**Hand-over note: bridge coordinate measuring machine**

I visited a shop that machines pump bodies and gearbox housings in cast iron and steel. They check parts by hand and can't keep up. They want a motor-driven bridge coordinate measuring machine that touches a part point by point, from several directions, without an operator turning the probe. Other customers ask for the same, so plan on 300 a year.

**What it must do**
- Travel: 700 mm across, 1000 mm deep, 660 mm vertical, each at 300 mm/s.
- Carry 900 kg on the table, and 4 kg on the ram, probe head included.
- Let fixtures 700 mm wide and 600 mm high pass under the bridge.
- Keep length errors within 10 µm, tested to ISO 10360-2.
- Never let the ram sink on to a part or a hand when power or air fails. There must be a stop within reach at the machine and one in the operator's hand.

**What it must fit**
- Floor space 1.4 m wide and 2.3 m deep, not counting the hand control's loose cable. The ceiling is at 3.0 m.
- Empty mass at most 1,500 kg, for their lifting gear.
- The motorised indexing head they use elsewhere: 24 V, four M4 screws on a 50 mm circle, 202 mm from its mounting face to the stylus tip.
- Their M8 clamping kit, tightened to 20 N m.
- Compressed air at 5 bar, up to 200 Nl/min.
- A controller in its own cabinet, 24 V to the machine.

**Where it stands**
- In a room held at 20 ± 2 °C beside the machining hall, so fine dust gets in. Two shifts.

**Our side**
- We cut, bend, weld, turn, mill and grind in house. Regular suppliers cover castings, forgings, extrusions, mouldings, rubber, stone, coatings and electronics.

# The design

**What moves, and what must not**

1. **The part stands still and the bridge moves.** A fixed bridge over a moving table would have to accelerate the 900 kg part. At 1.6 m/s² that takes 900 × 1.6 = 1,440 N, and the bed would exceed 2 m. A cantilever arm puts about 31 kg of carriage, ram and head some 0.8 m from its guide: 31 × 9.81 × 0.8 = 243 N m, changing as the carriage travels. A two-legged bridge weighs about 110 kg complete (estimate) and avoids both.

2. **Table and Y guide are one piece of granite.** It is 1650 long and 200 thick, with a dovetail guide cut beside the 890 wide table. The length is the saddle's 580, the travel's 1000 and 35 at each end. Eighteen M8 inserts take the clamps.

3. **Five isolators carry the granite**, one on each welded post of the stand. Three would keep an uneven floor from twisting it, but the table would tilt under 900 kg at a left corner insert.

**Sliding without friction**

4. **Air pads, not rolling guides.** The bridge is pulled at one side only, so friction under the far leg would yaw it. Air is on site, and what escapes keeps the tracks clean. There are 25 pads in four diameters: 70, 60, 50 and 36. Estimated lift at 4.5 bar is 1400, 1000, 700 and 360 N. Nine sit on disc springs and press the guiding pads on to their tracks; weight alone loads the one under the slim leg, while the dovetail's flanks pull the two under the drive leg down with a further 4 × 420 × sin 15° = 435 N. Ball-ended M12 × 1 screws set the film.

5. **The outer flank of the dovetail locates the bridge.** In a 1.8 m/s² stop, with the mass about 0.6 m from the belt and the pads 510 apart, one pad gains 110 × 1.8 × 0.6 / 0.51 = 233 N over its 420 N preload. A 50 pad, with its 700 N, would have almost no reserve, so these two are 60. The slim leg rides on a single pad on the table, so it can slide as the beam grows.

6. **The beam is a hollow aluminium triangle**, 310 deep and 232 high. A solid granite beam of that outline would weigh 37,000 mm² × 1096 mm × 2.9 g/cm³ = 118 kg, more than the whole moving bridge. Eight pads hold the carriage on four tracks. The rear track leans 10°, so its sprung pads also seat the upper ones.

**Pulling without steering**

7. **Belts, not ball screws.** A screw's run-out pushes the slide sideways at every turn. Steel-corded AT5 belts pull through thin blades that are stiff along the belt and softer across it. Belt stretch doesn't enter the measurement, because each slide has its own steel tape scale and optical reader.

8. **One drive serves all three axes.** An 80 W motor gives 0.25 N m, and 0.75 N m at peak. Through a 5:1 belt stage and a pulley of 19.9 mm radius that is 0.25 × 5 × 0.95 / 0.0199 = 60 N, or 179 N at peak.
   - Y: 179 / 110 = 1.6 m/s², so full speed comes in 0.2 s.
   - X: 179 / 31 = 5.8 m/s².
   - Z: the weight is balanced, so the motor only accelerates about 9 kg.
   - Speed: 300 mm/s is 2.4 pulley turns a second, or 720 rpm at the motor.
   - Bearings: two belt runs at 200 N load the front 6001 bearing with 400 × 88 / 42 = 840 N, against some 2.4 kN static rating. The 42CrMo4 shaft sees about 110 MPa beside it.
   - Head: probe and arm weigh 0.15 kg and reach 130 mm, so tilting needs at most 0.2 N m of its 0.6.

9. **Ends of travel.** X and Z meet rubber buffers. Y meets hydraulic dampers of 25 stroke: ½ × 110 × 0.3² + 179 × 0.025 = 9.4 J, against 20 J.

**Holding the ram up**

10. **Air balances the ram.** A counterweight would add another 9 kg to the carriage. An 18 bore cylinder inside the ram gives 254 mm² × 0.38 N/mm² = 97 N at 3.8 bar, against 90 N for ram and full payload.

11. **A spring-applied brake backs it up.** 3.2 N m on the Z drive shaft holds 3.2 / 0.0199 = 160 N with neither air nor power. Pressure switches on the balance air and the bearing air must both be made before the drives run. A capacitor keeps the bearing valve open until the axes stand. Two stop channels run through a button on the front cap and one on the jog box.

**Heat and dust**

12. **The tapes float on soft adhesive, each bonded at one end only.** They therefore grow as steel does, like the customer's parts, and not with the aluminium or granite beneath.

13. **Bellows cover the Y guide**, sliding on a ledge at each side. The belts run under housings.

**Making 300 a year**

- Stand: sawn S235 tube and cut plate, welded and powder-coated.
- Covers: laser-cut, bent and rolled sheet. It is DC01 steel on the frame, and 5052 aluminium where it rides on the bridge.
- Beam, ram, saddle, slim leg, belt hood, rail and ledge: extrusions, since each keeps one section. Beam and ram carry stock for milling, and are then ground, hard-anodised and lapped.
- Drive leg and carriage: A356 sand castings round a core, because both are hollow and change section along their length. Both have 1° of draft and milled seats, and the leg's ribs have rounded roots.
- Caps and carriage cover: moulded ABS with 1° of draft. Notch edges lean 4° so that the mould's halves shut on them.
- Pads, screws and inserts: turned. Shafts: turned and ground. Brackets: cut from plate, bent from sheet or milled.
- Bought: granite, motors, brake, pulleys, belts, scales, readers, dampers, chains, air set, head and probe.

**Cables and tubes**

Sockets in the rear cap feed a chain beside the Y guide. The lines rise through a notch in the saddle and up the drive leg, then run through a second chain behind the beam. They reach the ram in a hanging loop between two clips. Junction boards in the leg and on the carriage keep the trunk to one cable.

**Assembly and service**

1. Weld the stand; fit feet, isolators, skirts and air unit.
2. Lower the granite; bond inserts and Y scale; fit the bellows ledge.
3. Slide on the saddle and set its pads. Fit the bulkheads with dampers, Y drive and belt.
4. Stand the legs and lower the beam on to dowels, whose holes are reamed with the bridge squared.
5. Build the ram into the carriage with its tower, Z drive and brake. Slide the carriage on to the beam.
6. Fit the end plates, X drive, belt, cables and tubes.
7. Balance the ram with the head's weight hung on it, and test its brake.
8. Close the covers, fit the head, test interlocks and stops, let the machine settle at 20 °C and map its errors.

The drive leg's cover gives access to its pad screws, board and bolts. The bellows pull off hook-and-loop strips for cleaning.

**Check against the brief**

- Travel 700 × 1000 × 660: met. The lowest 62 of Z is usable only with the probe swung level, since the head reaches 202 and the ram comes down to 140.
- 300 mm/s: met. It takes 720 rpm, and the motor's 80 W at 0.25 N m allow 320 rad/s, or 3,056 rpm.
- 900 kg: met with the part's centre over any insert. The front inserts lie only 80 outside the five supports, and 900 × 0.08 = 72 kg m stands against 955 × 0.525 = 501 from the granite. Even with the whole part and half the granite on it, one isolator bears (900 + 478) × 9.81 = 13.5 kN of its 15 kN. On three isolators, 900 × 0.232 = 209 kg m would tip at the front left insert of the inner grid against 955 × 0.236 = 225, and the bridge at its front stop would add about 110 × 0.15 = 16 (estimate), which leaves nothing in hand. At the rear left corner insert, with the bridge at its rear stop, they would allow only some (955 × 0.151 − 26) / 0.258 = 460 kg. An uneven floor can twist the table a little on five, so the 10 µm must be tested on all of them.
- 4 kg on the ram: met. Balance and motor lift 97 + 60 = 157 N, and the brake holds 160 N, against 90 N.
- Fixtures 700 × 600: met. About 820 is clear between the legs, and 700 under the head with the ram up and the probe level. With the probe down it is 598.
- 10 µm: to be tested. There is no temperature compensation: a steel part 1 °C warmer than the scales reads 11.5 µm too long over 1 m. Parts must therefore settle to the machine's temperature first, and for aluminium parts both must be at 20 °C.
- Ram held: missed. At rest the brake holds 160 N against 90 N, but how far the ram sinks before the brake bites is to be tested, and a torn Z belt would leave it on the balance air alone. Before release, a spring-applied clamp on the carriage must therefore be added that grips the ram itself whenever power or air fails; its force and its room have to be worked out, and it adds to the carriage's weight. The model doesn't have it yet.
- Stops: met in number, one on the machine and one in the hand. The machine's sits 592 above the floor and ISO 13850 asks for 600, so the levelling feet must be set at least 8 higher.
- Space: met at 1.25 m wide, 2.02 m deep with cables plugged in, and 2.70 m high, against 1.4, 2.3 and 3.0 m.
- Mass: met, 1,257 kg against 1,500, with the ram's clamp still to come.
- Head and 24 V: met, with four M4 screws on a 50 circle, 72 + 130 = 202 to the tip, and only 24 V fed to the machine.
- M8 clamps at 20 N m: to be tested, since the glue round an insert then sees about 12 MPa. If it gives way, the inserts must be longer than 20.
- Air: about 140 Nl/min estimated; to be tested.
- Dust: bellows and housings fitted; life over two shifts to be tested.

Other weak spots: the one-sided Y drive always yaws the bridge a little, and X and Y have no brakes. In a power cut only their shorted motors slow them, so how far they coast must be worked out before release. Pad lifts are estimates until measured.

design.py (build123d, millimetres) builds the pieces and their assembly, and ends with product, the parts list, where each made piece names the folder of its shop programs. Its other words: bodies: what moves as one, the first standing still; joins: how the copies of a body hold; joints: a tree, each at 0 in the pose drawn; stops: copies that meet at the end of a range; couples: gears, screws, belts and cables; cables: drawn only; order: each copy with the way it comes from, and how far; show: about six seconds of the product at work; slings: cloth or cord fast to two bodies; carries: the load of its use; yearly: how many are made in a year; spec: the ratings, loads, sizes and flows of such a product; drives: what moves each axis; tools: tool points with their payload; tolerances: datums, sizes and fits that matter, by piece. Part 1 of 5:

FILE: design.py
"""Moving-bridge coordinate measuring machine on air bearings: 700 x 1000 x 660 of travel, with a motorised indexing head."""
import math
from collections import namedtuple
from contextlib import contextmanager
from functools import cache

from build123d import *


# ---------------------------------------------------------------- travel and pose
X_TRAVEL, Y_TRAVEL, Z_TRAVEL = 700, 1000, 660
X_POSE, Y_POSE, Z_POSE = 241, 340, 340  # from the left, front and lower stops
BUFFER_D, BUFFER_L = 20, 20  # rubber buffers at both ends of X and Z, with room to give 10
DAMPER_D, DAMPER_BODY, DAMPER_STROKE, DAMPER_CAP = 14, 75, 25, 10  # hydraulic, at both ends of Y: from full speed they stop the bridge at 1.8 m/s2
DAMPER_REACH = DAMPER_BODY + DAMPER_STROKE + DAMPER_CAP
HOME_L, HOME_PROUD, Z_HOME_PROUD = 50, 8, 36

# ---------------------------------------------------------------- granite
TABLE_L, TABLE_T, TABLE_Z, TABLE_W, TABLE_EDGE = 1650, 200, 700, 890, 2
TABLE_UNDER = TABLE_Z - TABLE_T
GUIDE_X, GUIDE_W, GUIDE_Z, GUIDE_H, GUIDE_ANGLE = 1015, 130, 640, 75, 15  # dovetail
INSERT_D, INSERT_L, INSERT_SUNK, INSERT_PITCH = 16, 20, 0.5, 300
INSERT_GRIDS = [(200, 220, 3, 4), (350, 370, 2, 3)]  # first insert, columns, rows
INSERTS = [(x + i * INSERT_PITCH, y + j * INSERT_PITCH) for x, y, columns, rows in INSERT_GRIDS for i in range(columns) for j in range(rows)]

# ---------------------------------------------------------------- stand and skirt
STAND_LEFT, STAND_RIGHT, STAND_FRONT, SUPPORT_SPAN = 130, 910, 300, 950  # the supports lie round the middle of the measuring area
STAND_MIDDLE, STAND_REAR = STAND_FRONT + SUPPORT_SPAN / 2, STAND_FRONT + SUPPORT_SPAN
POST, POST_WALL, POST_PLATE_T, POST_Z = 100, 5, 12, 100  # welded frame
RAIL_W, RAIL_H, RAIL_WALL = 60, 100, 6
ISOLATOR_D, ISOLATOR_H = 120, 35
POST_TOP = TABLE_UNDER - ISOLATOR_H - POST_PLATE_T
CORNERS = [(STAND_LEFT, STAND_FRONT), (STAND_LEFT, STAND_MIDDLE), (STAND_LEFT, STAND_REAR), (STAND_RIGHT, STAND_REAR), (STAND_RIGHT, STAND_FRONT)]  # a post and an isolator at each
SKIRT_T, SKIRT_W, SKIRT_FRONT, SKIRT_L, SKIRT_LOW, SKIRT_R, SKIRT_HEM = 1.5, 980, 195, 1260, 80, 70, 25
SKIRT_X, SKIRT_Y = (STAND_LEFT + STAND_RIGHT) / 2, SKIRT_FRONT + SKIRT_L / 2
SKIRT_H = POST_TOP + SKIRT_T - SKIRT_LOW
SKIRT_SCREWS, PANEL_SCREW, TAB_EDGE, SKIRT_HOLE = (175, 300), 220, 30, 7.5  # from the middle of a side and of an end panel
CORNER_T, CORNER_W, CORNER_R, CORNER_SCREWS = 5, 18, 57, (15, 45)  # strips that tie the panels' hems together
SKIRT_LAP, LAP_EDGE, LAP_HOLE, LAP_LEVELS = 55, 12, 4.5, (60, 315)  # the right panel laps over both end panels, and comes off by itself

# ---------------------------------------------------------------- air pads: heights above the track
FILM = 0.03
PAD_T, PAD_BALL, BALL_D, BALL_SOCKET = 13, 12, 8, 8.2
PAD_LARGE, PAD_GUIDE, PAD_MEDIUM, PAD_SMALL = 70, 60, 50, 36
PAD_INLET, PAD_GALLERY, PAD_ORIFICE, TUBE_D = 4.8, {PAD_LARGE: 3, PAD_GUIDE: 3, PAD_MEDIUM: 2.5, PAD_SMALL: 2}, 0.5, 4
PAD_RING, GROOVE_DEEP, GROOVE_BALL = 0.75, 0.07, 1.5  # at 4.5 bar the four sizes lift up to 1400, 1000, 700 and 360 N
BARB_THREAD, BARB_HEX, BARB_L = 4, 3, 9
WALL_IN, WALL_OUT = 17, 28
PAD_THREAD, PAD_PITCH, SCREW_FROM, SCREW_TO, PAD_KEY = 12, 1, 15, 38, 5
STACK_FROM, STACK_L, SPIGOT_D, SPIGOT_L = 23, 5.1, 4, 7  # so set, single discs press with 190 N and pairs with 420 N; each stack is drawn as one ring
SCALE_W, SCALE_T, READER_L, READER_W, READER_H = 8, 0.2, 44, 17, 16
SCALE_PLAY, SCALE_END_ROOM = 0.05, 1  # under a clamp, for the glue or for the tape to slide
SHIM_T, TALL_NUT_L, DOWEL_D, DOWEL_L = 1.5, 24, 8, 20

# ---------------------------------------------------------------- belt drive, the same on all three axes but for the belt's width
PULLEY_TEETH, PULLEY_OD, PULLEY_FLANGE, BELT_PITCH, BELT_T = 25, 38.6, 43, 5, 1.5  # AT5
PINION_TEETH, PINION_OD, WHEEL_TEETH, WHEEL_OD, SHORT_BELT_W, SHORT_BELT_T, CENTRES = 16, 14.52, 80, 75.63, 9, 1.2, 71.4  # HTD 3M, belt of 300
HUB_L, FLANGE_T, FACE_W = 7, 1.5, 11
PULLEY_L, TEETH_AT = HUB_L + 2 * FLANGE_T + FACE_W, HUB_L + FLANGE_T + FACE_W / 2
Belt = namedtuple("Belt", "width face fork_gap fork_half clamp_half clamp_screw")
NARROW, WIDE = Belt(10, FACE_W, 15, 12.5, 13, 9), Belt(25, 26, 30, 20, 20.5, 16.5)
BELTS = {"X": NARROW, "Y": WIDE, "Z": NARROW}
WHEEL_Z, PLATE_Z, PLATE_T = 27, 42, 12  # along the shaft, from the middle of the long belt
PLATE_BACK, PLATE_FRONT, PLATE_HALF, PLATE_INSET = 46, 104, 44, 9
MOTOR_D, MOTOR_L, MOTOR_SHAFT, MOTOR_PILOT, MOTOR_CIRCLE = 52, 76, 6, 25, 40
SHAFT_D, SHAFT_HEAD, BEARING_D, BEARING_W, BEARING_INNER = 12, 16, 28, 8, 17.1  # ball bearing 6001, clearance C3
BEARING_SEAT, JOURNAL, PULLEY_SEAT = BEARING_D + 0.01, SHAFT_D + 0.005, SHAFT_D - 0.03  # H7, k5 and f7
HOUSING_D, HOUSING_L, HOUSING_FLANGE, HOUSING_FLANGE_T, HOUSING_CIRCLE, END_FLOAT = 36, 50, 64, 7, 54, 0.2
BRAKE_D, BRAKE_L, BRAKE_POST, BRAKE_HUB, BRAKE_BORE, STUB_L = 64, 20, 45, 22, 10, 26
FORK_W, FORK_NOSE, FORK_THROAT, FORK_BACK, ANCHOR, ANCHOR_T, TENSION_PITCH = 30, 10, 23, 32, 36, 10, 20
TENSION_SCREW_L = 22  # the fork meets its anchor before the screws' tips reach the belt
CLAMP_L, CLAMP_T, CLAMP_PLATE_T = 32, 12, 5
CLAMP_TEETH, TOOTH_W, TOOTH_H = 6, 3.5, 1.2  # AT5
BELT_BACK = PULLEY_OD / 2 + BELT_T
BLADE_T, BLADE_END, BLADE_SCREW = 2, 7, 5.5
Blade = namedtuple("Blade", "span foot skew")
BLADES = {"X": Blade(58, 10, 0), "Y": Blade(73, 10, 0), "Z": Blade(58, 5.5, 4)}  # the skew keeps the ram's clamp 12 from the idler when the buffer is met
BLADE_ROOT = BELT_BACK + CLAMP_T / 2
MOTOR_NM, MOTOR_PEAK_NM, EFFICIENCY, AXIS_SPEED = 0.25, 0.75, 0.95, 300
PULLEY_R, REDUCTION = PULLEY_TEETH * BELT_PITCH / (2 * math.pi), WHEEL_TEETH / PINION_TEETH

# ---------------------------------------------------------------- Y housing
HOUSING_LEFT, HOUSING_RIGHT, HOUSING_BULGE, HOUSING_LOW, HOUSING_TOP = 878, 1146, 1212, 474, 706
HOUSING_LIP, HOUSING_T, HOUSING_STEP, HOUSING_FOOT = 1112, 1.5, 1032, 1008
FRONT_CAP_L, REAR_CAP_L, CAP_WALL, CAP_EDGE, CAP_NOTCH, CAP_FLAT, CAP_FALL = 70, 165, 3.5, 12, 40, 98, 8
BELLOWS_LEFT, BELLOWS_W, BELLOWS_Z, BELLOWS_H, BELLOWS_FOLDS = 891, 220, 680, 24, 28  # without frames: each opens to 1120 and closes to 46
LEDGE_W, LEDGE_H, LEDGE_T, LEDGE_PITCH, HOUSING_LEDGE = 7, 20, 2, 380, 9  # the bellows slide on a ledge at each side
STOP_AT, STOP_RING, STOP_HEAD = (1015, 592), 90, 30
STOP_RIB_AT, STOP_RIB_T, STOP_RIB_H = 30, 2.1, 22
COVER_BLOCK_T, COVER_BLOCK_D, COVER_BLOCK_L, COVER_BLOCK_SCREW, COVER_BLOCK_W = 12, 22, 36, 12, 140  # at the ends of both long covers
Y_LIP_Z, Y_DAMPER_X, Y_HOME, Y_BLOCK_ANGLE = 658, 1136, (960, 662), 5
Y_BELT_Z = Y_LIP_Z - BLADES["Y"].span - BLADE_ROOT
CHAIN_W, CHAIN_H, CHAIN_WALL, CHAIN_LINK, CHAIN_END_T, CHAIN_FOOT_T = 36, 18, 3, 30, 4, 4.5
Y_CHAIN_X, Y_CHAIN_LOOP, Y_CHAIN_FIXED, Y_CHAIN_MOVING = 1102, 520, 980, 750

# ---------------------------------------------------------------- legs and saddle
LEG_FRONT, CLEAR_W, CLEAR_H = 620, 826, 838
SLIM_X, SLIM_W, SLIM_D, SLIM_WALL, SLIM_R, SLIM_LOW, SLIM_PORT = 14, 60, 130, 4, 7, 704, 55
SLIM_FOOT_L, SLIM_FOOT_H, SLIM_HEAD_T, SLIM_TUBE = 88, 20, 12, (17, 52)
SLIM_WINDOW_D, SLIM_WINDOW_Z, SLIM_CHANNEL, GLUE_LINE = 50, 54, 44, 0.15  # the pad is set through the window
LEG_X, LEG_W, LEG_WALL, LEG_FLANGE, LEG_COVER_T = SLIM_X + SLIM_W + CLEAR_W, 198, 8, 13, 1.5
LEG_Z = GUIDE_Z + WALL_OUT
LEG_TOE, LEG_TOE_H, LEG_ANKLE, LEG_HEEL, LEG_TOP_D, LEG_KNEE, LEG_BACK_R = 232, 83, 140, 325, 165, 462, 2800
LEG_RIBS, LEG_RIB_T, LEG_RIB_R, LEG_RIB_DEEP, LEG_BOSS_D, LEG_BOSS_H = (330, 650), 6, 5, 160, 12, 6
LEG_WINDOWS = [[(-210, LEG_FLANGE, 10), (305, LEG_FLANGE, 10), (305, 110, 20), (0, 110, 60), (-210, 66, 15)],  # in the outer wall: to the pads and bolts, the board and the beam's bolts
               [(75, 340, 15), (185, 340, 15), (185, 425, 15), (75, 425, 15)], [(22, 820, 15), (146, 820, 15), (146, 915, 15), (22, 915, 15)]]
SADDLE_Y, SADDLE_L, SADDLE_DROP, SADDLE_LIP, SADDLE_FOOT = 665, 580, 65, 107, 105
SADDLE_TOP_PAD, SADDLE_FLANK_PAD, FLANK_PAD_DOWN, Y_SCALE, Y_READER = (-15, 235), 255, 33, 40, -85
LUG_L, LUG_W, LUG_H = 30, 24, 20  # the dampers meet these
HARNESS_Y, HARNESS_W, HARNESS_X, HARNESS_IN, HARNESS_DEEP = 790, 54, 1096, 1070, 58  # the cables rise through a notch in the saddle, inboard of the belt
TOE_SEAT, HEEL_SEAT_H, TOE_PLATE_T, TOE_ARCH_W, TOE_ARCH_H, TOE_SHELF_W, TOE_SHELF_L = 2.5, 66, 2, 120, 65, 160, 52
DRAFT, SHUT_OFF = 1, 4  # the edges of notches in mouldings lean so far, for the mould's halves to shut on
EDGE_BREAK = 0.3  # on the cut edges of covers and plates that a hand meets
INSIDE_R, RIB_ROOT_R, BOSS_WALL = 2, 1, 2.5  # inside the moulded caps
WELL_R, HOOD_END_WELL_R = 8, 7  # the screws' wells

# ---------------------------------------------------------------- beam: its section is measured from the nose
NOSE_Y, NOSE_Z, BEAM_FROM, BEAM_L = 566, 1652, 10, 1096
BEAM_TO = BEAM_FROM + BEAM_L
SLOPE, UNDERCUT = 45, 20
REAR_LEAN, REAR_FACE, BEAM_HEEL = 10, 100, 31  # so steep a rear track lets its sprung pads seat the upper ones with 180 N
BEAM_UP, BEAM_DOWN, BEAM_CREST, BEAM_CHIN, BEAM_DEEP = 192, 40, 206, 56, 310
BEAM_WALL, BEAM_FLOOR, BEAM_RIB = 7, 10, 5
BEAM_RIBS = [((74, 74), (130, -40)), ((131, 131), (226, 92)), ((275, 44), (228, -40))]
BEAM_PORTS = [(36, 5), (196, 168), (286, -21)]
LEG_H = NOSE_Z - BEAM_DOWN - LEG_Z
END_PLATE_T, LEFT_CAP_L, RIGHT_CAP_L, CAP_FACET = 8, 40, 98, 26
CAP_OUTLINE = [(-3, -3, 3), (198, 198, 6), (398, 188, 12), (402, -62, 12), (372, -98, 8)]
CAP_CREASE = ((368, 185), (175, -60))
LEFT_CAP_SCREWS = [(280, 163), (93, 63), (322, -62)]
RIGHT_CAP_SCREWS = [(322, 160), (84, 12), (240, -28)]
COVER_T = 1.5
LOWER_COVER_Z = TABLE_Z + CLEAR_H + COVER_T - NOSE_Z
LOWER_COVER = [(230, -BEAM_DOWN), (205, -BEAM_DOWN), (205, LOWER_COVER_Z), (60, LOWER_COVER_Z), (60, -48)]
REAR_COVER = [(266, -BEAM_DOWN), (294, -BEAM_DOWN), (294, -92), (369, -92), (395, -62), (395, 184), (288, 184)]
HOOD_FROM, HOOD_TO, HOOD_END_L, HOOD_LOW, HOOD_HIGH, HOOD_H, HOOD_WALL = 14, 1172, 26, 58, 197, 44, 2.5
HOOD_SLOT = (26.5, 31.5)
HOOD_END_SCREW, HOOD_END_SPACER = (177, 20), 85  # the right end comes off, so that the hood slides out to the left
X_BELT_S, X_BELT_H, HOOD_BLOCKS, HOOD_BLOCK_LOW, HOOD_BLOCK_H = 127, 15, (22, 1080), 80, 30
X_SCALE, X_READER, SCALE_CLAMP = -31, 10, (20, 14, 3)  # the scale lies on the beam's chin, between two end clamps
STOP_BLOCK_T = 12
X_CHAIN_V, X_CHAIN_LOOP, X_CHAIN_FIXED = 345, 270, 560

# ---------------------------------------------------------------- carriage: from the ram's axis along the beam, and from the beam's nose
RAM_X, RAM_V, RAM_W, RAM_D, RAM_WALL, RAM_L, RAM_PORT, RAM_R = 378, -68, 80, 70, 4, 1070, 8, 2
RAM_LOWEST, FLANGE_H, RAM_PLATE_T = 140, 10, 20
RAM_Z = TABLE_Z + RAM_LOWEST + Z_POSE
BOX_LOW, BOX_HIGH, BOX_SKIN, BOX_BAND = -93, 248, 2, 40  # ram housing
Z_PAD_LEVELS, Z_PAD_APART, Z_SCALE, Z_READER_W = (-70, 225), 21, 27, -30
JAW_IN, JAW_OUT, NOSE_FROM, NOSE_TO, ARM_FROM, ARM_NECK, ARM_TO, RIB_T, RIB_TOP = WALL_IN, 33, -113, 182, -52, 82, 122, 12, 196
NOSE_PADS, ARM_PADS, LOW_TRACK, UNDER_TRACK, HIGH_TRACK, REAR_TRACK = (-88, 154), (-25, 95), 30, 28, 238, 36
X_BLADE, CHAIN_SEAT, SEAT_CUTTER, NOSE_REACH = 105, 46, 20, 53
MANIFOLD_L, PORT_PITCH, PORT_D, PORT_COLUMNS = 130, 11, 9, 9  # two rows of push-in ports on the carriage
Z_DRIVE_W, Z_SPACER, Z_POSTS, TOWER_POST_D, TOP_PLATE_W = 60, 53, (56, 57), 16, 1013
COVER_LEFT, COVER_RIGHT, COVER_WALL, COVER_EDGE, COVER_TOP = -124, 220, 4, 7, 198
COVER_PROFILE = [(260, COVER_TOP + 2), (-51, COVER_TOP - 2, 12), (-190, 35, 175), (-190, -110.4, 80), (260, -117.9)]
COVER_LAND = 0.8  # where the nose runs out against the tower
GUARD_T, GUARD_HALF, GUARD_STEP, GUARD_LOW, GUARD_BACK = 1, 70, -22, -104, 48
TOWER_R, TOWER_BACK, TOWER_T, TOWER_BACK_T, TOWER_FLANGE, OVERALL_H = 115, 52, 1.5, 2, 22, 2696
TOWER_TOP = TOP_PLATE_W + ANCHOR_T
TOWER_STEPS = [(35, -5), (60, 55), (72, 106), (89, 128)]  # lower edge inside the carriage cover: angle from the front, height
TOWER_SIDE_LOW, TOWER_SCREWS, SHELL_HOLE = 168, (333, 660, 985), 4
HUMP_FROM, HUMP_TO, HUMP_LOW, HUMP_WELL_DEEP = -60, 152, 195, 140
HUMP_PROFILE = [(53, HUMP_LOW - 20), (57, 346, 85), (215, 346, 55), (250, 292, 6), (275, 286, 14), (279, HUMP_LOW - 20)]
CYLINDER_BORE, CYLINDER_D, CYLINDER_L, WIRE_D = 18, 22, 730, 1.2
CLIP_BORE, CLIP_D, CLIP_W, CLIP_REACH, CLIP_TAB_T, CLIP_GRIP, CLIP_POST = 9, 13, 9, 13, 1, 0.2, 35  # P-clips DIN 3016-1 for the ram's leads
LOOP_U, LOOP_LEGS, LOOP_LOW = -96, (-8, -52, -98), 452  # the leads rise, fall and rise again; their loop stays above the carriage's air tube

# ---------------------------------------------------------------- head, jog box, qualification sphere, boards
HEAD_D, HEAD_MOUNT_L, HEAD_AXIS, HEAD_CIRCLE, HEAD_CHEEK, HEAD_ARM_T, HEAD_ARM_L = 66, 44, 72, 50, 21, 15, 52
PROBE_D, PROBE_L, STYLUS_L, RUBY_D = 13.2, 56, 22, 4
JOG_AT, JOG_L, JOG_W, JOG_WAIST, JOG_H, JOG_T, JOG_TILT = (859, 206), 264, 76, 62, 42, 26, 5
SPHERE_AT, SPHERE_STAND, SPHERE_STEM, SPHERE_D = (650, 970), (44, 64, 145), 112, 22
INTERLOCK_BOARD, JUNCTION_BOARD, BOARD_T, BOARD_INSET, STANDOFF_L = (100, 110), (90, 64), 1.6, 5, 10
INTERLOCK_PLUGS = {"controller": (-14, -44), "stop": (22, -44), "jog box": (-42, -20), "home": (-24, 45), "valve": (-8, 45), "bearing air": (8, 45), "brake": (24, 45)}
JUNCTION_PLUGS = {"in": (0, -22), "out": (0, 22), "reader 1": (37, 0), "reader 2": (-37, 0), "switch 1": (20, 0), "switch 2": (-20, 0)}

# ================================================================ ways to draw
X, Y, Z = Vector(1, 0, 0), Vector(0, 1, 0), Vector(0, 0, 1)
UP = (Align.CENTER, Align.CENTER, Align.MIN)
DOWN = (Align.CENTER, Align.CENTER, Align.MAX)
PITCH = {2: 0.4, 3: 0.5, 4: 0.7, 5: 0.8, 6: 1, 8: 1.25, 12: 1.75, 16: 2, 20: 2.5}
CLEARANCE = {3: 3.4, 4: 4.5, 5: 5.5, 6: 6.6, 8: 9}
Holes = namedtuple("Holes", "places d depth pitch pilot sink reamed", defaults=[False])


def sin(degrees):
    return math.sin(math.radians(degrees))


def cos(degrees):
    return math.cos(math.radians(degrees))


def tan(degrees):
    return math.tan(math.radians(degrees))


def spot(point, normal=Z, along=None):
    """A place whose z points along the normal."""
    return Plane(origin=Vector(point), x_dir=along, z_dir=Vector(normal)).location


def way(place):
    return Plane(place).z_dir


def lifted(places, by):
    return [place * Pos(0, 0, by) for place in places]


def flipped(places, through):
    """The same holes, seen from the far face of a wall."""
    return [place * Pos(0, 0, -through) * Rot(180, 0, 0) for place in places]


def moved(frame, places):
    return [frame * place for place in places]


def circle_of(diameter, count, z, normal=Z, start=45):
    return [spot((diameter / 2 * cos(start + 360 * k / count), diameter / 2 * sin(start + 360 * k / count), z), normal) for k in range(count)]


def plain(places, d, depth):
    return Holes(places, d, depth, 0, 0, 0)


def clear(places, thread, depth):
    return plain(places, CLEARANCE[thread], depth)


def sunk(places, thread, depth):
    """Countersunk for ISO 10642."""
    return Holes(places, CLEARANCE[thread], depth, 0, 0, 2.24 * thread)


def doweled(places, depth):
    """Reamed right through, for ISO 2338 m6."""
    return Holes(places, DOWEL_D, depth, 0, 0, 0, True)


def tapped(places, thread, depth, pitch=0, through=False):
    pitch = pitch or PITCH[thread]
    return Holes(places, thread, depth, pitch, 0 if through else depth + 3 * pitch, 0)


def drill(*groups):
    """Cuts groups of holes from the part that is being built."""
    for holes in groups:
        with Locations(*lifted(holes.places, 0.5)):
            Cylinder(holes.d / 2, holes.depth + 0.5, align=DOWN, mode=Mode.SUBTRACT)
            if holes.pilot:
                Cylinder((holes.d - holes.pitch) / 2, holes.pilot + 0.5, align=DOWN, mode=Mode.SUBTRACT)
            if holes.sink:
                Cone(holes.d / 4, holes.sink / 2 + 0.5, holes.sink / 2 + 0.5 - holes.d / 4, align=DOWN, mode=Mode.SUBTRACT)


def threads(*groups, male=False):
    return [{"male": male, "d": holes.d, "pitch": holes.pitch, "from": list(place.position), "to": list((place * Pos(0, 0, -holes.depth)).position)}
            for holes in groups if holes.pitch for place in holes.places]


def turn_at(before, corner, after):
    """Degrees by which a path turns to the left at a corner."""
    one = math.atan2(corner[1] - before[1], corner[0] - before[0])
    two = math.atan2(after[1] - corner[1], after[0] - corner[0])
    return (math.degrees(two - one) + 180) % 360 - 180


def path_edges(corners, closed=True):
    """Lines and tangent arcs through corners (x, y) or (x, y, radius)."""
    points, stops, edges = [Vector(c[0], c[1]) for c in corners], [], []
    for k, corner in enumerate(corners):
        if len(corner) < 3 or not corner[2]:
            stops.append((points[k], points[k]))
            continue
        before, after = (k - 1) % len(corners), (k + 1) % len(corners)
        reach = corner[2] * tan(abs(turn_at(corners[before], corner, corners[after])) / 2)
        stops.append(tuple(points[k] + (points[j] - points[k]).normalized() * reach for j in (before, after)))
    for k, (start, end) in enumerate(stops):
        if start != end:
            edges.append(Edge.make_tangent_arc(start, points[k] - start, end))
        if (closed or k + 1 < len(stops)) and (stops[(k + 1) % len(stops)][0] - end).length > 1e-6:
            edges.append(Edge.make_line(end, stops[(k + 1) % len(stops)][0]))
    return edges


def outline(corners):
    face = Face(Wire(path_edges(corners)))
    return face if face.normal_at().Z > 0 else -face


def shifted(corners, by, closed=True):
    """The path that runs beside another, to its left."""
    beside = []
    for k, corner in enumerate(corners):
        first, last = not closed and k == 0, not closed and k == len(corners) - 1
        before, after = corners[k - 1], corners[(k + 1) % len(corners)]
        start, end = (corner, after) if first else (before, corner)
        turn = 0 if first or last else turn_at(before, corner, after)
        heading = math.degrees(math.atan2(end[1] - start[1], end[0] - start[0])) + turn / 2
        radius = max(corner[2] - math.copysign(1, turn) * by, 0.5) if len(corner) > 2 and corner[2] else 0
        beside.append((corner[0] - by * sin(heading) / cos(turn / 2), corner[1] + by * cos(heading) / cos(turn / 2), radius))
    return beside


def inset(corners, by):
    area = sum(a[0] * b[1] - a[1] * b[0] for a, b in zip(corners, corners[1:] + corners[:1]))
    return shifted(corners, math.copysign(1, area) * by)


def bent(corners, thickness):
    """One face of a bent sheet whose metal lies to the left; a corner's radius is the inner one, one thickness if left out."""
    middle = [(c[0], c[1], (c[2] if len(c) > 2 else thickness) + thickness * (turn_at(a, c, b) > 0)) for a, c, b in zip(corners, corners[1:], corners[2:])]
    return [corners[0][:2], *middle, corners[-1][:2]]


def folded(corners, thickness):
    """The section of that sheet."""
    face = bent(corners, thickness)
    return outline(face + shifted(face, thickness, closed=False)[::-1])


def prism(corners, plane, length, taper=0, mode=Mode.ADD):
    """Extrudes an outline from a plane."""
    face = plane * (outline(corners) if isinstance(corners, list) else corners)
    return extrude(face, length, dir=plane.z_dir, taper=taper, mode=mode)


def turned(corners, mode=Mode.ADD):
    """Revolves corners (radius, z) about z."""
    return revolve(Plane.XZ * outline(corners), Axis.Z, mode=mode)


def block(x0, x1, y0, y1, z0, z1, mode=Mode.ADD):
    with Locations(((x0 + x1) / 2, (y0 + y1) / 2, (z0 + z1) / 2)):
        Box(abs(x1 - x0), abs(y1 - y0), abs(z1 - z0), mode=mode)


def rod(d, z0, z1, at=Location(), mode=Mode.ADD):
    with Locations(at * Pos(0, 0, min(z0, z1))):
        Cylinder(d / 2, abs(z1 - z0), align=UP, mode=mode)


def hexagon(flats, z0, z1, at=Location(), mode=Mode.ADD):
    corners = [(flats / 2 / cos(30) * cos(a), flats / 2 / cos(30) * sin(a)) for a in range(0, 360, 60)]
    prism(corners, Plane(at * Pos(0, 0, z0)), z1 - z0, mode=mode)


def rectangle(x0, x1, y0, y1, radius=0):
    return [(x0, y0, radius), (x1, y0, radius), (x1, y1, radius), (x0, y1, radius)]


def sharp_edges(part):
    """Each edge at which two faces meet at an angle, and whether that is an inside corner."""
    beside = {}
    for face in part.faces():
        for edge in face.edges():
            beside.setdefault(edge, []).append(face.normal_at(edge @ 0.5))
    creases = {edge: normals[0] - normals[1] for edge, normals in beside.items() if len(normals) == 2 and normals[0].get_angle(normals[1]) > 20}
    return {edge: part.is_inside(edge @ 0.5 + across.normalized() * 0.05) for edge, across in creases.items()}


def round_root(body, radius):
    """Rounds the inside corners that the last feature has left on the part that is being built."""
    corners = sharp_edges(body.part)
    fillet([edge for edge in body.edges(Select.NEW) if corners.get(edge)], radius)


def break_edges(body, thickness):
    """Breaks the cut edges of the sheet or plate that is being built, on both sides."""
    across = lambda edge: edge.geom_type == GeomType.LINE and abs(edge.length - thickness) < 0.001
    chamfer([edge for edge in sharp_edges(body.part) if not across(edge)], EDGE_BREAK)


def slope(along, above=0):
    """A point of the beam's section: so far up the front slope from the nose, and above it."""
    return along * cos(SLOPE) - above * sin(SLOPE), along * sin(SLOPE) + above * cos(SLOPE)


def under(along, below=0):
    return along * cos(UNDERCUT) - below * sin(UNDERCUT), -along * sin(UNDERCUT) - below * cos(UNDERCUT)


def rear(down, behind=0):
    return BEAM_CREST + down * sin(REAR_LEAN) + behind * cos(REAR_LEAN), BEAM_UP - down * cos(REAR_LEAN) + behind * sin(REAR_LEAN)


def on(face, x, along, off=0):
    """A place on one of the beam's three faces, with z out of it."""
    return spot((x, *face(along, off)), Vector(0, *face(0, 1)) - Vector(0, *face(0, 0)), X)


UPHILL, OUTWARD = Vector(0, *slope(1)), Vector(0, *slope(0, 1))
ON_SLOPE = Plane(origin=(0, 0, 0), x_dir=UPHILL, z_dir=X)  # sketches in (along, above)
ACROSS_Y = Plane.XZ  # sketches in (x, z), extruded toward the front


# ================================================================ air bearings
PAD_SEAT = PAD_BALL - BALL_D / 2 / sin(59)  # the ball rests in a drill's cone


def make_air_pad(diameter):
    """A cross of fine grooves leads the air from the orifice to a ring, and all within the ring bears. Grease holds the pad on its ball until it meets its track."""
    socket, ring, axis = BALL_SOCKET / 2, PAD_RING * diameter / 2, Vector(0, 0, GROOVE_DEEP - GROOVE_BALL / 2)
    with BuildPart() as pad:
        turned([(0, 0), (diameter / 2 - 0.3, 0), (diameter / 2, 0.3), (diameter / 2, PAD_T - 1), (diameter / 2 - 1, PAD_T), (socket, PAD_T), (socket, PAD_SEAT + socket / tan(59)), (0, PAD_SEAT)])
        drill(*pad_holes(diameter))
        for holes in pad_holes(diameter)[:2]:  # the drills' points
            with Locations(*lifted(holes.places, -(holes.pilot or holes.depth))):
                Cone(0, (holes.d - holes.pitch) / 2, 0.3 * (holes.d - holes.pitch), align=DOWN, mode=Mode.SUBTRACT)
        with Locations(axis):
            Torus(ring, GROOVE_BALL / 2, mode=Mode.SUBTRACT)
        for angle in (45, 135):
            rod(GROOVE_BALL - 0.02, -ring, ring, spot(axis, (cos(angle), sin(angle), 0), Z * -1), Mode.SUBTRACT)
    return pad.part


def pad_holes(diameter):
    inlet = [spot((diameter / 2, 0, PAD_INLET), X)]
    return [tapped(inlet, 5, BARB_THREAD + 1), plain(inlet, PAD_GALLERY[diameter], diameter / 2 + 0.5), plain([spot((0, 0, 0), -Z)], PAD_ORIFICE, PAD_INLET - 0.5)]


def make_hose_barb():
    with BuildPart() as barb:
        turned([(0, -BARB_THREAD), (2.5, -BARB_THREAD), (2.5, 0), (1.3, BARB_HEX), (1.3, BARB_L - 3), (1.7, BARB_L - 3), (1.2, BARB_L), (0, BARB_L)])
        hexagon(7, 0, BARB_HEX)
        rod(1.8, -BARB_THREAD, BARB_L, mode=Mode.SUBTRACT)
    return barb.part


BALL_END = [(0, PAD_BALL - BALL_D / 2), (BALL_D / 2, PAD_BALL - BALL_D / 2, BALL_D / 2)]
SCREW_BODY = [(PAD_THREAD / 2 - 1, SCREW_FROM), (PAD_THREAD / 2, SCREW_FROM + 1), (PAD_THREAD / 2, SCREW_TO - 1), (PAD_THREAD / 2 - 1, SCREW_TO)]
SCREW_THREAD = [{"male": True, "d": PAD_THREAD, "pitch": PAD_PITCH, "from": [0, 0, SCREW_FROM], "to": [0, 0, SCREW_TO]}]
KEY_DEPTH, KEY_PILOT, PLUNGER_BORE = 5, 7, BALL_D + 0.1


def make_pad_screw():
    with BuildPart() as screw:
        turned([*BALL_END, (BALL_D / 2, SCREW_FROM), *SCREW_BODY, (0, SCREW_TO)])
        rod(PAD_KEY, SCREW_TO - KEY_PILOT, SCREW_TO, mode=Mode.SUBTRACT)
        hexagon(PAD_KEY + 0.05, SCREW_TO - KEY_DEPTH, SCREW_TO, mode=Mode.SUBTRACT)
    return screw.part


def make_preload_screw():
    with BuildPart() as screw:
        turned([(PLUNGER_BORE / 2, SCREW_FROM), *SCREW_BODY, (0, SCREW_TO), (0, STACK_FROM + STACK_L), (PLUNGER_BORE / 2, STACK_FROM + STACK_L)])
        hexagon(PAD_KEY + 0.05, STACK_FROM, SCREW_TO, mode=Mode.SUBTRACT)
    return screw.part


PLUNGER = [*BALL_END, (BALL_D / 2, STACK_FROM - 0.3), (BALL_D / 2 - 0.3, STACK_FROM), (SPIGOT_D / 2, STACK_FROM),
           (SPIGOT_D / 2, STACK_FROM + SPIGOT_L - 0.4), (SPIGOT_D / 2 - 0.4, STACK_FROM + SPIGOT_L), (0, STACK_FROM + SPIGOT_L)]


def make_plunger():
    with BuildPart() as plunger:
        turned(PLUNGER)
    return plunger.part


def make_ring(outer, inner, length):
    with BuildPart() as ring:
        rod(outer, 0, length)
        rod(inner, 0, length, mode=Mode.SUBTRACT)
    return ring.part


TALL_NUT_HOLES = [tapped([spot((0, 0, TALL_NUT_L))], PAD_THREAD, TALL_NUT_L, PAD_PITCH, through=True)]
NUT_FLATS = 18


def make_tall_nut():
    """Stands out of the drive leg's flange, so that a spanner holds it while a key sets the screw."""
    with BuildPart() as nut:
        hexagon(NUT_FLATS, 0, TALL_NUT_L)
        drill(*TALL_NUT_HOLES)
    return nut.part


def pad_threads(tracks):
    return tapped(lifted(tracks, WALL_OUT), PAD_THREAD, WALL_OUT - JAW_IN, PAD_PITCH, through=True)


# ================================================================ belt drive: z runs along the shaft from the long belt to the motor, x to the motor
MOTOR_AT, MOTOR_Z = Pos(CENTRES, 0, 0), PLATE_Z + PLATE_T
MOTOR_SCREWS = moved(MOTOR_AT, circle_of(MOTOR_CIRCLE, 4, PLATE_Z, -Z))
HOUSING_SCREWS = circle_of(HOUSING_CIRCLE, 3, MOTOR_Z, Z, 60)
PLATE_CORNERS = [spot((x, y, MOTOR_Z)) for x in (PLATE_INSET - PLATE_BACK, PLATE_FRONT - PLATE_INSET) for y in (PLATE_INSET - PLATE_HALF, PLATE_HALF - PLATE_INSET)]
PLATE_EDGE = [spot((x, -PLATE_HALF, PLATE_Z + PLATE_T / 2), -Y) for x in (-22, 80)]
DRIVE_PLATE = rectangle(-PLATE_BACK, PLATE_FRONT, -PLATE_HALF, PLATE_HALF, 6)
DRIVE_PLATE_HOLES = [plain([spot((0, 0, MOTOR_Z))], HOUSING_D + 0.1, PLATE_T), plain([spot((CENTRES, 0, MOTOR_Z))], MOTOR_PILOT + 1, PLATE_T),
                     plain(flipped(MOTOR_SCREWS, PLATE_T), 5, PLATE_T), clear(PLATE_CORNERS, 6, PLATE_T),
                     tapped(HOUSING_SCREWS, 4, PLATE_T, through=True), tapped(PLATE_EDGE, 6, 14)]


def make_drive_plate():
    with BuildPart() as plate:
        prism(DRIVE_PLATE, Plane.XY.offset(PLATE_Z), PLATE_T)
        drill(*DRIVE_PLATE_HOLES)
    return plate.part


HOUSING_END, HOUSING_BORE = PLATE_Z + HOUSING_L, 24
BRAKE_POSTS = circle_of(HOUSING_CIRCLE, 3, MOTOR_Z + HOUSING_FLANGE_T, Z, 0)
SEAT_DEEP = BEARING_W + END_FLOAT / 2
HOUSING_HOLES = [clear(lifted(HOUSING_SCREWS, HOUSING_FLANGE_T), 4, HOUSING_FLANGE_T), tapped(BRAKE_POSTS, 4, HOUSING_FLANGE_T, through=True)]
HOUSING_OUTSIDE = [(HOUSING_D / 2 - 0.5, PLATE_Z), (HOUSING_D / 2, PLATE_Z + 0.5), (HOUSING_D / 2, MOTOR_Z), (HOUSING_FLANGE / 2, MOTOR_Z),
                   (HOUSING_FLANGE / 2, MOTOR_Z + HOUSING_FLANGE_T), (HOUSING_D / 2, MOTOR_Z + HOUSING_FLANGE_T), (HOUSING_D / 2, HOUSING_END - 0.5), (HOUSING_D / 2 - 0.5, HOUSING_END)]
HOUSING_INSIDE = [(BEARING_D / 2 + 0.4, HOUSING_END), (BEARING_SEAT / 2, HOUSING_END - 0.4), (BEARING_SEAT / 2, HOUSING_END - SEAT_DEEP), (HOUSING_BORE / 2, HOUSING_END - SEAT_DEEP),
                  (HOUSING_BORE / 2, PLATE_Z + SEAT_DEEP), (BEARING_SEAT / 2, PLATE_Z + SEAT_DEEP), (BEARING_SEAT / 2, PLATE_Z + 0.4), (BEARING_D / 2 + 0.4, PLATE_Z)]


def make_bearing_housing():
    with BuildPart() as housing:
        turned(HOUSING_OUTSIDE + HOUSING_INSIDE)
        drill(*HOUSING_HOLES)
    return housing.part


def make_bearing_ring(outer):
    play, seat = (0.03, BEARING_D / 2) if outer else (0, SHAFT_D / 2)
    land, crown, low, high = BEARING_INNER / 2 + play, BEARING_INNER / 2 + 0.5 + play, 3 - play, BEARING_W - 3 + play
    with BuildPart() as ring:
        turned([(seat, 0), (land, 0), (land, low), (crown, low), (crown, high), (land, high), (land, BEARING_W), (seat, BEARING_W)])
    return ring.part


SHAFT_FROM, SHAFT_FLAT, SHAFT_FLAT_TO = TEETH_AT - PULLEY_L, 0.5, WHEEL_Z + TEETH_AT
RELIEF_W, RELIEF_D, HEAD_END = 1.3, SHAFT_D - 0.4, HOUSING_END + 4
STUB_SEAT, STUB_END = BRAKE_BORE - 0.03, HEAD_END + STUB_L
JOURNALS = [(PLATE_Z, PLATE_Z + BEARING_W), (HOUSING_END - BEARING_W, HOUSING_END)]
SHAFT = [(0, SHAFT_FROM), (SHAFT_D / 2 - 0.5, SHAFT_FROM), (PULLEY_SEAT / 2, SHAFT_FROM + 0.5), (PULLEY_SEAT / 2, PLATE_Z - 0.5), (JOURNAL / 2, PLATE_Z), (JOURNAL / 2, HOUSING_END),
         (SHAFT_HEAD / 2, HOUSING_END), (SHAFT_HEAD / 2, HEAD_END), (STUB_SEAT / 2, HEAD_END), (STUB_SEAT / 2, STUB_END - 0.5), (BRAKE_BORE / 2 - 0.5, STUB_END), (0, STUB_END)]
WAIST = [(JOURNAL / 2, JOURNALS[0][1]), (RELIEF_D / 2, JOURNALS[0][1] + 1), (RELIEF_D / 2, JOURNALS[1][0] - 1), (JOURNAL / 2, JOURNALS[1][0])]


def make_drive_shaft():
    """Tight only under its two bearings; on Z the stub beyond the head carries the brake."""
    with BuildPart() as shaft:
        turned(SHAFT)
        turned([*WAIST, (SHAFT_D, JOURNALS[1][0]), (SHAFT_D, JOURNALS[0][1])], Mode.SUBTRACT)
        turned(rectangle(RELIEF_D / 2, SHAFT_HEAD, HOUSING_END - RELIEF_W, HOUSING_END), Mode.SUBTRACT)  # run-out for the grinding wheel
        for d, start, end in ((SHAFT_D, SHAFT_FROM, SHAFT_FLAT_TO), (BRAKE_BORE, HEAD_END + 1, STUB_END)):  # flats for the set screws
            block(d / 2 - SHAFT_FLAT, d, -d, d, start, end, Mode.SUBTRACT)
    return shaft.part


BRAKE_Z, BRAKE_SET_Z = MOTOR_Z + HOUSING_FLANGE_T + BRAKE_POST, HEAD_END + 5
BRAKE_SCREWS = lifted(BRAKE_POSTS, BRAKE_POST + BRAKE_L)
BRAKE_HUB_HOLE = tapped([spot((BRAKE_HUB / 2, 0, BRAKE_SET_Z), X)], 4, (BRAKE_HUB - BRAKE_BORE) / 2 + 0.6, through=True)


def make_brake():
    """Springs clamp its disc whenever the coil has no current; it then holds 160 N at the belt."""
    with BuildPart() as brake:
        rod(BRAKE_D, BRAKE_Z, BRAKE_Z + BRAKE_L)
        chamfer(brake.edges().group_by(Axis.Z)[-1], 1)
        rod(BRAKE_HUB + 1, BRAKE_Z, BRAKE_Z + BRAKE_L, mode=Mode.SUBTRACT)
        rod(HOUSING_CIRCLE - 9.9, BRAKE_Z + 2.95, BRAKE_Z + 6.05, mode=Mode.SUBTRACT)
        drill(clear(BRAKE_SCREWS, 4, BRAKE_L))
    return brake.part


def make_brake_hub():
    with BuildPart() as hub:
        rod(BRAKE_HUB, HEAD_END, STUB_END)
        rod(HOUSING_CIRCLE - 10, BRAKE_Z + 3, BRAKE_Z + 6)
        rod(BRAKE_BORE, HEAD_END, STUB_END, mode=Mode.SUBTRACT)
        drill(BRAKE_HUB_HOLE)
    return hub.part


def set_screw_z(face):
    return face / 2 + FLANGE_T + HUB_L / 2


def toothed_rim(teeth, diameter, groove):
    """The outline of a pulley's teeth; groove: width at the mouth, width at the floor, depth."""
    mouth, floor, depth = groove
    tooth = [(diameter / 2, -mouth), (diameter / 2 - depth, -floor), (diameter / 2 - depth, floor), (diameter / 2, mouth)]
    return [(r * cos(a), r * sin(a)) for k in range(teeth) for r, width in tooth for a in [360 * k / teeth + math.degrees(width / diameter)]]


def make_pulley(teeth, diameter, groove, flange, hub, bore, face=FACE_W):
    """A toothed pulley about z, with its teeth at z = 0 and a set screw in its hub."""
    with BuildPart() as pulley:
        prism(toothed_rim(teeth, diameter, groove), Plane.XY.offset(-face / 2), face)
        for side in (-1, 1) if flange else ():
            rod(flange, side * face / 2, side * (face / 2 + FLANGE_T))
        if hub:
            rod(hub, face / 2, face / 2 + FLANGE_T + HUB_L)
            drill(set_screw_hole(hub, bore, face))
        rod(bore, -face, face + HUB_L, mode=Mode.SUBTRACT)
    return pulley.part


def set_screw_hole(hub, bore, face=FACE_W):
    return tapped([spot((hub / 2, 0, set_screw_z(face)), X)], 4, (hub - bore) / 2 + 0.6, through=True)


AT5_GROOVE, HTD_GROOVE, PULLEY_HUB, PINION_HUB, IDLER_SLEEVE = (3.6, 2.6, 1.1), (1.9, 1.2, 1.28), 28, 18, 12


def make_belt(one, two, centres, width, back):
    """A toothed belt round two pulleys of those diameters; its teeth are left off."""
    lean = math.degrees(math.asin((one - two) / 2 / centres))
    with BuildPart() as belt:
        for grow, mode in ((back, Mode.ADD), (0, Mode.SUBTRACT)):
            r1, r2 = one / 2 + grow, two / 2 + grow
            a, b = (r1 * sin(lean), r1 * cos(lean)), (centres + r2 * sin(lean), r2 * cos(lean))
            with BuildSketch():
                with BuildLine():
                    Line(a, b)
                    ThreePointArc(b, (centres + r2, 0), (b[0], -b[1]))
                    Line((b[0], -b[1]), (a[0], -a[1]))
                    ThreePointArc((a[0], -a[1]), (-r1, 0), a)
                make_face()
            extrude(amount=width / 2, both=True, mode=mode)
    return belt.part


MOTOR_HOLES = tapped(circle_of(MOTOR_CIRCLE, 4, 0, -Z), 4, 10)
MOTOR_SHAFT_L = MOTOR_Z - WHEEL_Z + FACE_W / 2 + FLANGE_T


def make_motor():
    with BuildPart() as motor:
        rod(MOTOR_D, 0, MOTOR_L)
        chamfer(motor.edges().group_by(Axis.Z)[-1], 2)
        rod(MOTOR_PILOT, -2, 0)
        rod(MOTOR_SHAFT + 0.1, -2, MOTOR_L - 4, mode=Mode.SUBTRACT)
        rod(30.4, 9.9, 56.1, mode=Mode.SUBTRACT)
        drill(MOTOR_HOLES)
    return motor.part


def make_motor_rotor():
    with BuildPart() as rotor:
        rod(MOTOR_SHAFT, -MOTOR_SHAFT_L, MOTOR_L - 6)
        rod(30, 10, 56)
        block(MOTOR_SHAFT / 2 - SHAFT_FLAT, MOTOR_SHAFT, -3, 3, -MOTOR_SHAFT_L, -8, Mode.SUBTRACT)
    return rotor.part


FORK_SCREWS = [spot((FORK_BACK, y, 0), X) for y in (-TENSION_PITCH / 2, TENSION_PITCH / 2)]
ANCHOR_SCREWS, JACK_SCREW = lifted(FORK_SCREWS, ANCHOR + ANCHOR_T - FORK_BACK), [spot((ANCHOR + ANCHOR_T, 0, 0), X)]


def fork_holes(belt):
    cheek = belt.fork_half - belt.fork_gap / 2
    return [plain([spot((0, 0, -belt.fork_half), -Z)], 5.1, cheek), tapped([spot((0, 0, belt.fork_half))], 5, cheek, through=True), tapped(FORK_SCREWS, 5, FORK_BACK - FORK_THROAT, through=True)]


def make_idler_fork(belt):
    with BuildPart() as fork:
        block(-FORK_NOSE, FORK_BACK, -FORK_W / 2, FORK_W / 2, -belt.fork_half, belt.fork_half)
        block(-FORK_NOSE, FORK_THROAT, -FORK_W / 2, FORK_W / 2, -belt.fork_gap / 2, belt.fork_gap / 2, Mode.SUBTRACT)
        drill(*fork_holes(belt))
    return fork.part


def anchor_holes(frame):
    """Two screws pull the fork, and a third between them locks it."""
    return [clear(moved(frame, ANCHOR_SCREWS), 5, ANCHOR_T), tapped(moved(frame, JACK_SCREW), 5, ANCHOR_T, through=True)]


TOOTH_GAPS = [(k - (CLAMP_TEETH - 1) / 2) * BELT_PITCH for k in range(CLAMP_TEETH)]
BELT_PLAY, GAP_CORNER = 0.4, 1.25


def clamp_face(belt):
    return rectangle(-CLAMP_L / 2, CLAMP_L / 2, -belt.clamp_half, belt.clamp_half, 1.5)


def clamp_holes(belt):
    """For the plate's screws, and for the blade's."""
    return [clear([spot((0, BELT_BACK + CLAMP_T, side * belt.clamp_screw), Y) for side in (-1, 1)], 4, CLAMP_T),
            tapped([spot((side * BLADE_SCREW, BLADE_ROOT, -belt.clamp_half), -Z) for side in (-1, 1)], 4, 10)]


def clamp_plate_holes(belt):
    return tapped(lifted(clamp_holes(belt)[0].places, -CLAMP_T), 4, CLAMP_PLATE_T, through=True)


def make_belt_clamp(belt):
    with BuildPart() as clamp:
        prism(clamp_face(belt), ACROSS_Y.offset(-BELT_BACK - CLAMP_T), CLAMP_T)
        drill(*clamp_holes(belt))
    return clamp.part


def make_clamp_plate(belt):
    groove = belt.width + BELT_PLAY
    with BuildPart() as plate:
        prism(clamp_face(belt), ACROSS_Y.offset(-BELT_BACK), CLAMP_PLATE_T)
        block(-CLAMP_L, CLAMP_L, BELT_BACK - BELT_T, BELT_BACK, -groove / 2, groove / 2, Mode.SUBTRACT)  # the belt lies here
        with BuildSketch(ACROSS_Y.offset(-BELT_BACK)):  # and is held by its teeth
            with Locations(*[(x, 0) for x in TOOTH_GAPS]):
                RectangleRounded(TOOTH_W, groove + 2 * GAP_CORNER, GAP_CORNER)
        extrude(amount=BELT_T + TOOTH_H, mode=Mode.SUBTRACT)
        drill(clamp_plate_holes(belt))
    return plate.part


def blade_outline(axis):
    span, foot, skew = BLADES[axis]
    root, tip = BLADE_SCREW + BLADE_END, foot + BLADE_END
    return [(root, -BLADE_END, 3), (skew + tip, span + BLADE_END, 3), (skew - tip, span + BLADE_END, 3), (-root, -BLADE_END, 3)]


def blade_holes(axis):
    span, foot, skew = BLADES[axis]
    return [clear([spot((middle + side * x, y, BLADE_T)) for side in (-1, 1)], thread, BLADE_T) for middle, x, y, thread in ((0, BLADE_SCREW, 0, 4), (skew, foot, span, 5))]


def make_blade(axis):
    """Stiff along the belt and softer across it, so that the belt doesn't steer the slide."""
    with BuildPart() as blade:
        prism(blade_outline(axis), Plane.XY, BLADE_T)
        drill(*blade_holes(axis))
    return blade.part

def blade_anchors(axis, frame, reach, normal):
    """The holes that take the blade's far end, on the face that it lies against."""
    span, foot, skew = BLADES[axis]
    return [frame * spot((reach * skew + x, BLADE_ROOT + reach * span, -BELTS[axis].clamp_half - BLADE_T * (normal > 0)), Z * normal) for x in (-foot, foot)]


READER_BACK = [spot((x, 0, WALL_IN)) for x in (-7, 7)]
READER_SIDE = [spot((x, -READER_W / 2, 11), -Y) for x in (-15, 15)]
READER_HOLES = [tapped(READER_BACK, 3, 9), tapped(READER_SIDE, 3, 8)]


def make_reader():
    """On the track's face, looking down at the scale."""
    with BuildPart() as reader:
        prism(rectangle(-READER_L / 2, READER_L / 2, -READER_W / 2, READER_W / 2, 2), Plane.XY.offset(WALL_IN - READER_H), READER_H)
        drill(*READER_HOLES)
    return reader.part


def make_scale(length):
    with BuildPart() as tape:
        Box(length, SCALE_W, SCALE_T, align=UP)
    return tape.part


SHIM = rectangle(-READER_L / 2 + 2, READER_L / 2 - 2, -READER_W / 2, READER_W / 2, 2)
SHIM_HOLES = [clear(lifted(READER_BACK, SHIM_T), 3, SHIM_T)]


def make_reader_shim():
    """Lapped at assembly until the Z reader rides 0.8 above its scale."""
    with BuildPart() as shim:
        prism(SHIM, Plane.XY.offset(WALL_IN), SHIM_T)
        drill(*SHIM_HOLES)
    return shim.part


def make_scale_clamp():
    """Holds down a scale's end; x points away from the scale."""
    length, width, height = SCALE_CLAMP
    with BuildPart() as clamp:
        prism(rectangle(0, length, -width / 2, width / 2, 2), Plane.XY, height)
        chamfer(clamp.edges().group_by(Axis.Z)[-1], 0.8)
        block(0, length / 2 + SCALE_END_ROOM, -SCALE_W / 2 - 0.2, SCALE_W / 2 + 0.2, 0, SCALE_T + SCALE_PLAY, Mode.SUBTRACT)
    return clamp.part


def make_damper():
    """z = 0 on the bulkhead's inner face. Its rod is drawn as one with its body, at full reach."""
    with BuildPart() as damper:
        rod(DAMPER_D, -ANCHOR_T, DAMPER_BODY)
        rod(4, DAMPER_BODY, DAMPER_BODY + DAMPER_STROKE)
        rod(12, DAMPER_BODY + DAMPER_STROKE, DAMPER_REACH)
    return damper.part


def make_buffer():
    with BuildPart() as buffer:
        rod(BUFFER_D, 0, BUFFER_L)
        fillet(buffer.edges().group_by(Axis.Z)[-1], 2)
        rod(6, -8, 0)
    return buffer.part


def make_home_switch():
    """Its sensing face is at z = 0."""
    with BuildPart() as switch:
        rod(8, -HOME_L, 0)
    return switch.part


def chain_holes(length, z, normal, y=0):
    return [spot((length - back, y, z), normal) for back in (8, 22)]


def make_chain(fixed, moving, height, offset):
    """An energy chain: two runs along x from its loop."""
    rise = height - CHAIN_END_T - 0.1
    with BuildPart() as chain:
        for wall, mode in ((0, Mode.ADD), (CHAIN_WALL, Mode.SUBTRACT)):
            middle, radius = CHAIN_H / 2 - wall, (rise - CHAIN_H) / 2
            path = [(moving + wall, rise - CHAIN_H / 2), (-radius, rise - CHAIN_H / 2, radius), (-radius, CHAIN_H / 2, radius), (fixed + wall, CHAIN_H / 2)]
            prism(shifted(path, middle, False) + shifted(path, -middle, False)[::-1], ACROSS_Y.offset(wall - CHAIN_W / 2), CHAIN_W - 2 * wall, mode=mode)
        links = [Pos(x, 0, z) for length, z in ((fixed, CHAIN_H / 2), (moving, rise - CHAIN_H / 2)) for x in range(CHAIN_LINK // 2, int(length) - 40, CHAIN_LINK)]
        count = round(math.pi * radius / CHAIN_LINK)
        links += [Pos(0, 0, rise / 2) * Rot(0, -180 * (k + 0.5) / count, 0) * Pos(0, 0, radius) for k in range(count)]
        with Locations(*links):
            Box(CHAIN_LINK * 0.6, CHAIN_W - 2 * CHAIN_WALL, CHAIN_H + 4, mode=Mode.SUBTRACT)
        block(fixed - CHAIN_LINK, fixed, -CHAIN_W / 2, CHAIN_W / 2, 0, CHAIN_FOOT_T)  # the fixed end's bracket
        drill(chain_threads(fixed, moving, height, offset)[0])
    return chain.part


def make_chain_end(fixed, moving, height, offset):
    with BuildPart() as end:
        prism(rectangle(moving - CHAIN_LINK, moving, -CHAIN_W / 2, CHAIN_W / 2, 3), Plane.XY.offset(height - CHAIN_END_T), CHAIN_END_T)
        drill(chain_threads(fixed, moving, height, offset)[1])
    return end.part


def chain_threads(fixed, moving, height, offset):
    return tapped(chain_holes(fixed, 0, -Z), 4, CHAIN_FOOT_T, through=True), tapped(chain_holes(moving, height, Z, offset), 4, CHAIN_END_T, through=True)


# ================================================================ granite, stand and skirt
GUIDE_NECK, GRANITE_W, GUIDE_FLOOR = GUIDE_W / 2 - GUIDE_H * tan(GUIDE_ANGLE), GUIDE_X + GUIDE_W / 2, GUIDE_Z - GUIDE_H
GRANITE = [(0, TABLE_UNDER), (GRANITE_W, TABLE_UNDER), (GRANITE_W, GUIDE_FLOOR), (GUIDE_X + GUIDE_NECK, GUIDE_FLOOR), (GRANITE_W, GUIDE_Z, 1), (GUIDE_X - GUIDE_W / 2, GUIDE_Z, 1),
           (GUIDE_X - GUIDE_NECK, GUIDE_FLOOR), (TABLE_W, GUIDE_FLOOR), (TABLE_W, TABLE_Z), (0, TABLE_Z, TABLE_EDGE)]
BULKHEAD_BOLTS = [(920, 530), (1050, 530), (985, 610)]
BULKHEAD_FRONT, BULKHEAD_REAR = [spot((x, 0, z), -Y) for x, z in BULKHEAD_BOLTS], [spot((x, TABLE_L, z), Y) for x, z in BULKHEAD_BOLTS]
HOUSING_BOLTS = [spot((HOUSING_FOOT + 12, TABLE_L / 2 + k * 380, TABLE_UNDER), -Z) for k in range(-2, 3)]
LEDGE_SCREWS = [spot((TABLE_W, TABLE_L / 2 + k * LEDGE_PITCH, BELLOWS_Z - LEDGE_H + 7), X) for k in range(-2, 3)]
GRANITE_THREADS = [tapped(BULKHEAD_FRONT + BULKHEAD_REAR, 8, 20), tapped(HOUSING_BOLTS, 6, 16), tapped(LEDGE_SCREWS, 4, 12)]
INSERT_SEATS = [spot((x, y, TABLE_Z)) for x, y in INSERTS]


@cache
def make_granite():
    """A stone works makes it to this drawing. The threads in its ends, side and underside are bonded bushes."""
    with BuildPart() as granite:
        prism(GRANITE, ACROSS_Y.offset(-TABLE_L), TABLE_L)
        for y in (0, TABLE_L):  # the ends' upper and left edges are broken
            with Locations(spot((0, y, TABLE_Z), X, (0, 1, 1)), spot((0, y, TABLE_UNDER), Z, (1, 1, 0))):
                Box(2 * TABLE_EDGE, 2 * TABLE_EDGE, TABLE_W, align=UP, mode=Mode.SUBTRACT)
        drill(*GRANITE_THREADS, plain(INSERT_SEATS, INSERT_D + 0.1, INSERT_L + INSERT_SUNK), plain(INSERT_SEATS, 10, INSERT_L + 10))
    return granite.part


INSERT_GROOVES, INSERT_GROOVE_W, INSERT_GROOVE_D = (5, 13), 2, 14  # keys for the glue
INSERT = [(0, 0), (INSERT_D / 2 - 0.5, 0), (INSERT_D / 2, 0.5), (INSERT_D / 2, INSERT_L - 0.3), (INSERT_D / 2 - 0.3, INSERT_L), (0, INSERT_L)]


def make_table_insert():
    with BuildPart() as insert:
        turned(INSERT)
        for z in INSERT_GROOVES:
            turned(rectangle(INSERT_GROOVE_D / 2, INSERT_D, z, z + INSERT_GROOVE_W), Mode.SUBTRACT)
        rod(8, 0, INSERT_L, mode=Mode.SUBTRACT)  # M8 for the clamps
    return insert.part


def make_box_tube(width, height, wall, length, holes=()):
    with BuildPart() as tube:
        prism(rectangle(-width / 2, width / 2, -height / 2, height / 2, 2 * wall), Plane.YZ, length)
        prism(rectangle(wall - width / 2, width / 2 - wall, wall - height / 2, height / 2 - wall, wall), Plane.YZ, length, mode=Mode.SUBTRACT)
        drill(*holes)
    return tube.part


SKIRT_STATIONS = sorted(SKIRT_Y + side * y for side in (-1, 1) for y in SKIRT_SCREWS)
RAILS = {"short": (SUPPORT_SPAN / 2 - POST, [y - STAND_FRONT - POST / 2 for y in SKIRT_STATIONS[:2]]),
         "long": (SUPPORT_SPAN - POST, [y - STAND_FRONT - POST / 2 for y in SKIRT_STATIONS]),
         "cross": (STAND_RIGHT - STAND_LEFT - POST, [SKIRT_X + x - STAND_LEFT - POST / 2 for x in (-PANEL_SCREW, PANEL_SCREW)])}


def rail_holes(kind):
    return [tapped([spot((x, 0, RAIL_H / 2)) for x in RAILS[kind][1]], 6, RAIL_WALL, through=True)]


def make_stand_rail(kind):
    return make_box_tube(RAIL_W, RAIL_H, RAIL_WALL, RAILS[kind][0], rail_holes(kind))


def make_stand_post():
    return make_box_tube(POST, POST, POST_WALL, POST_TOP - POST_Z)


POST_PLATE = rectangle(-POST / 2, POST / 2, -POST / 2, POST / 2, 2 * POST_WALL)
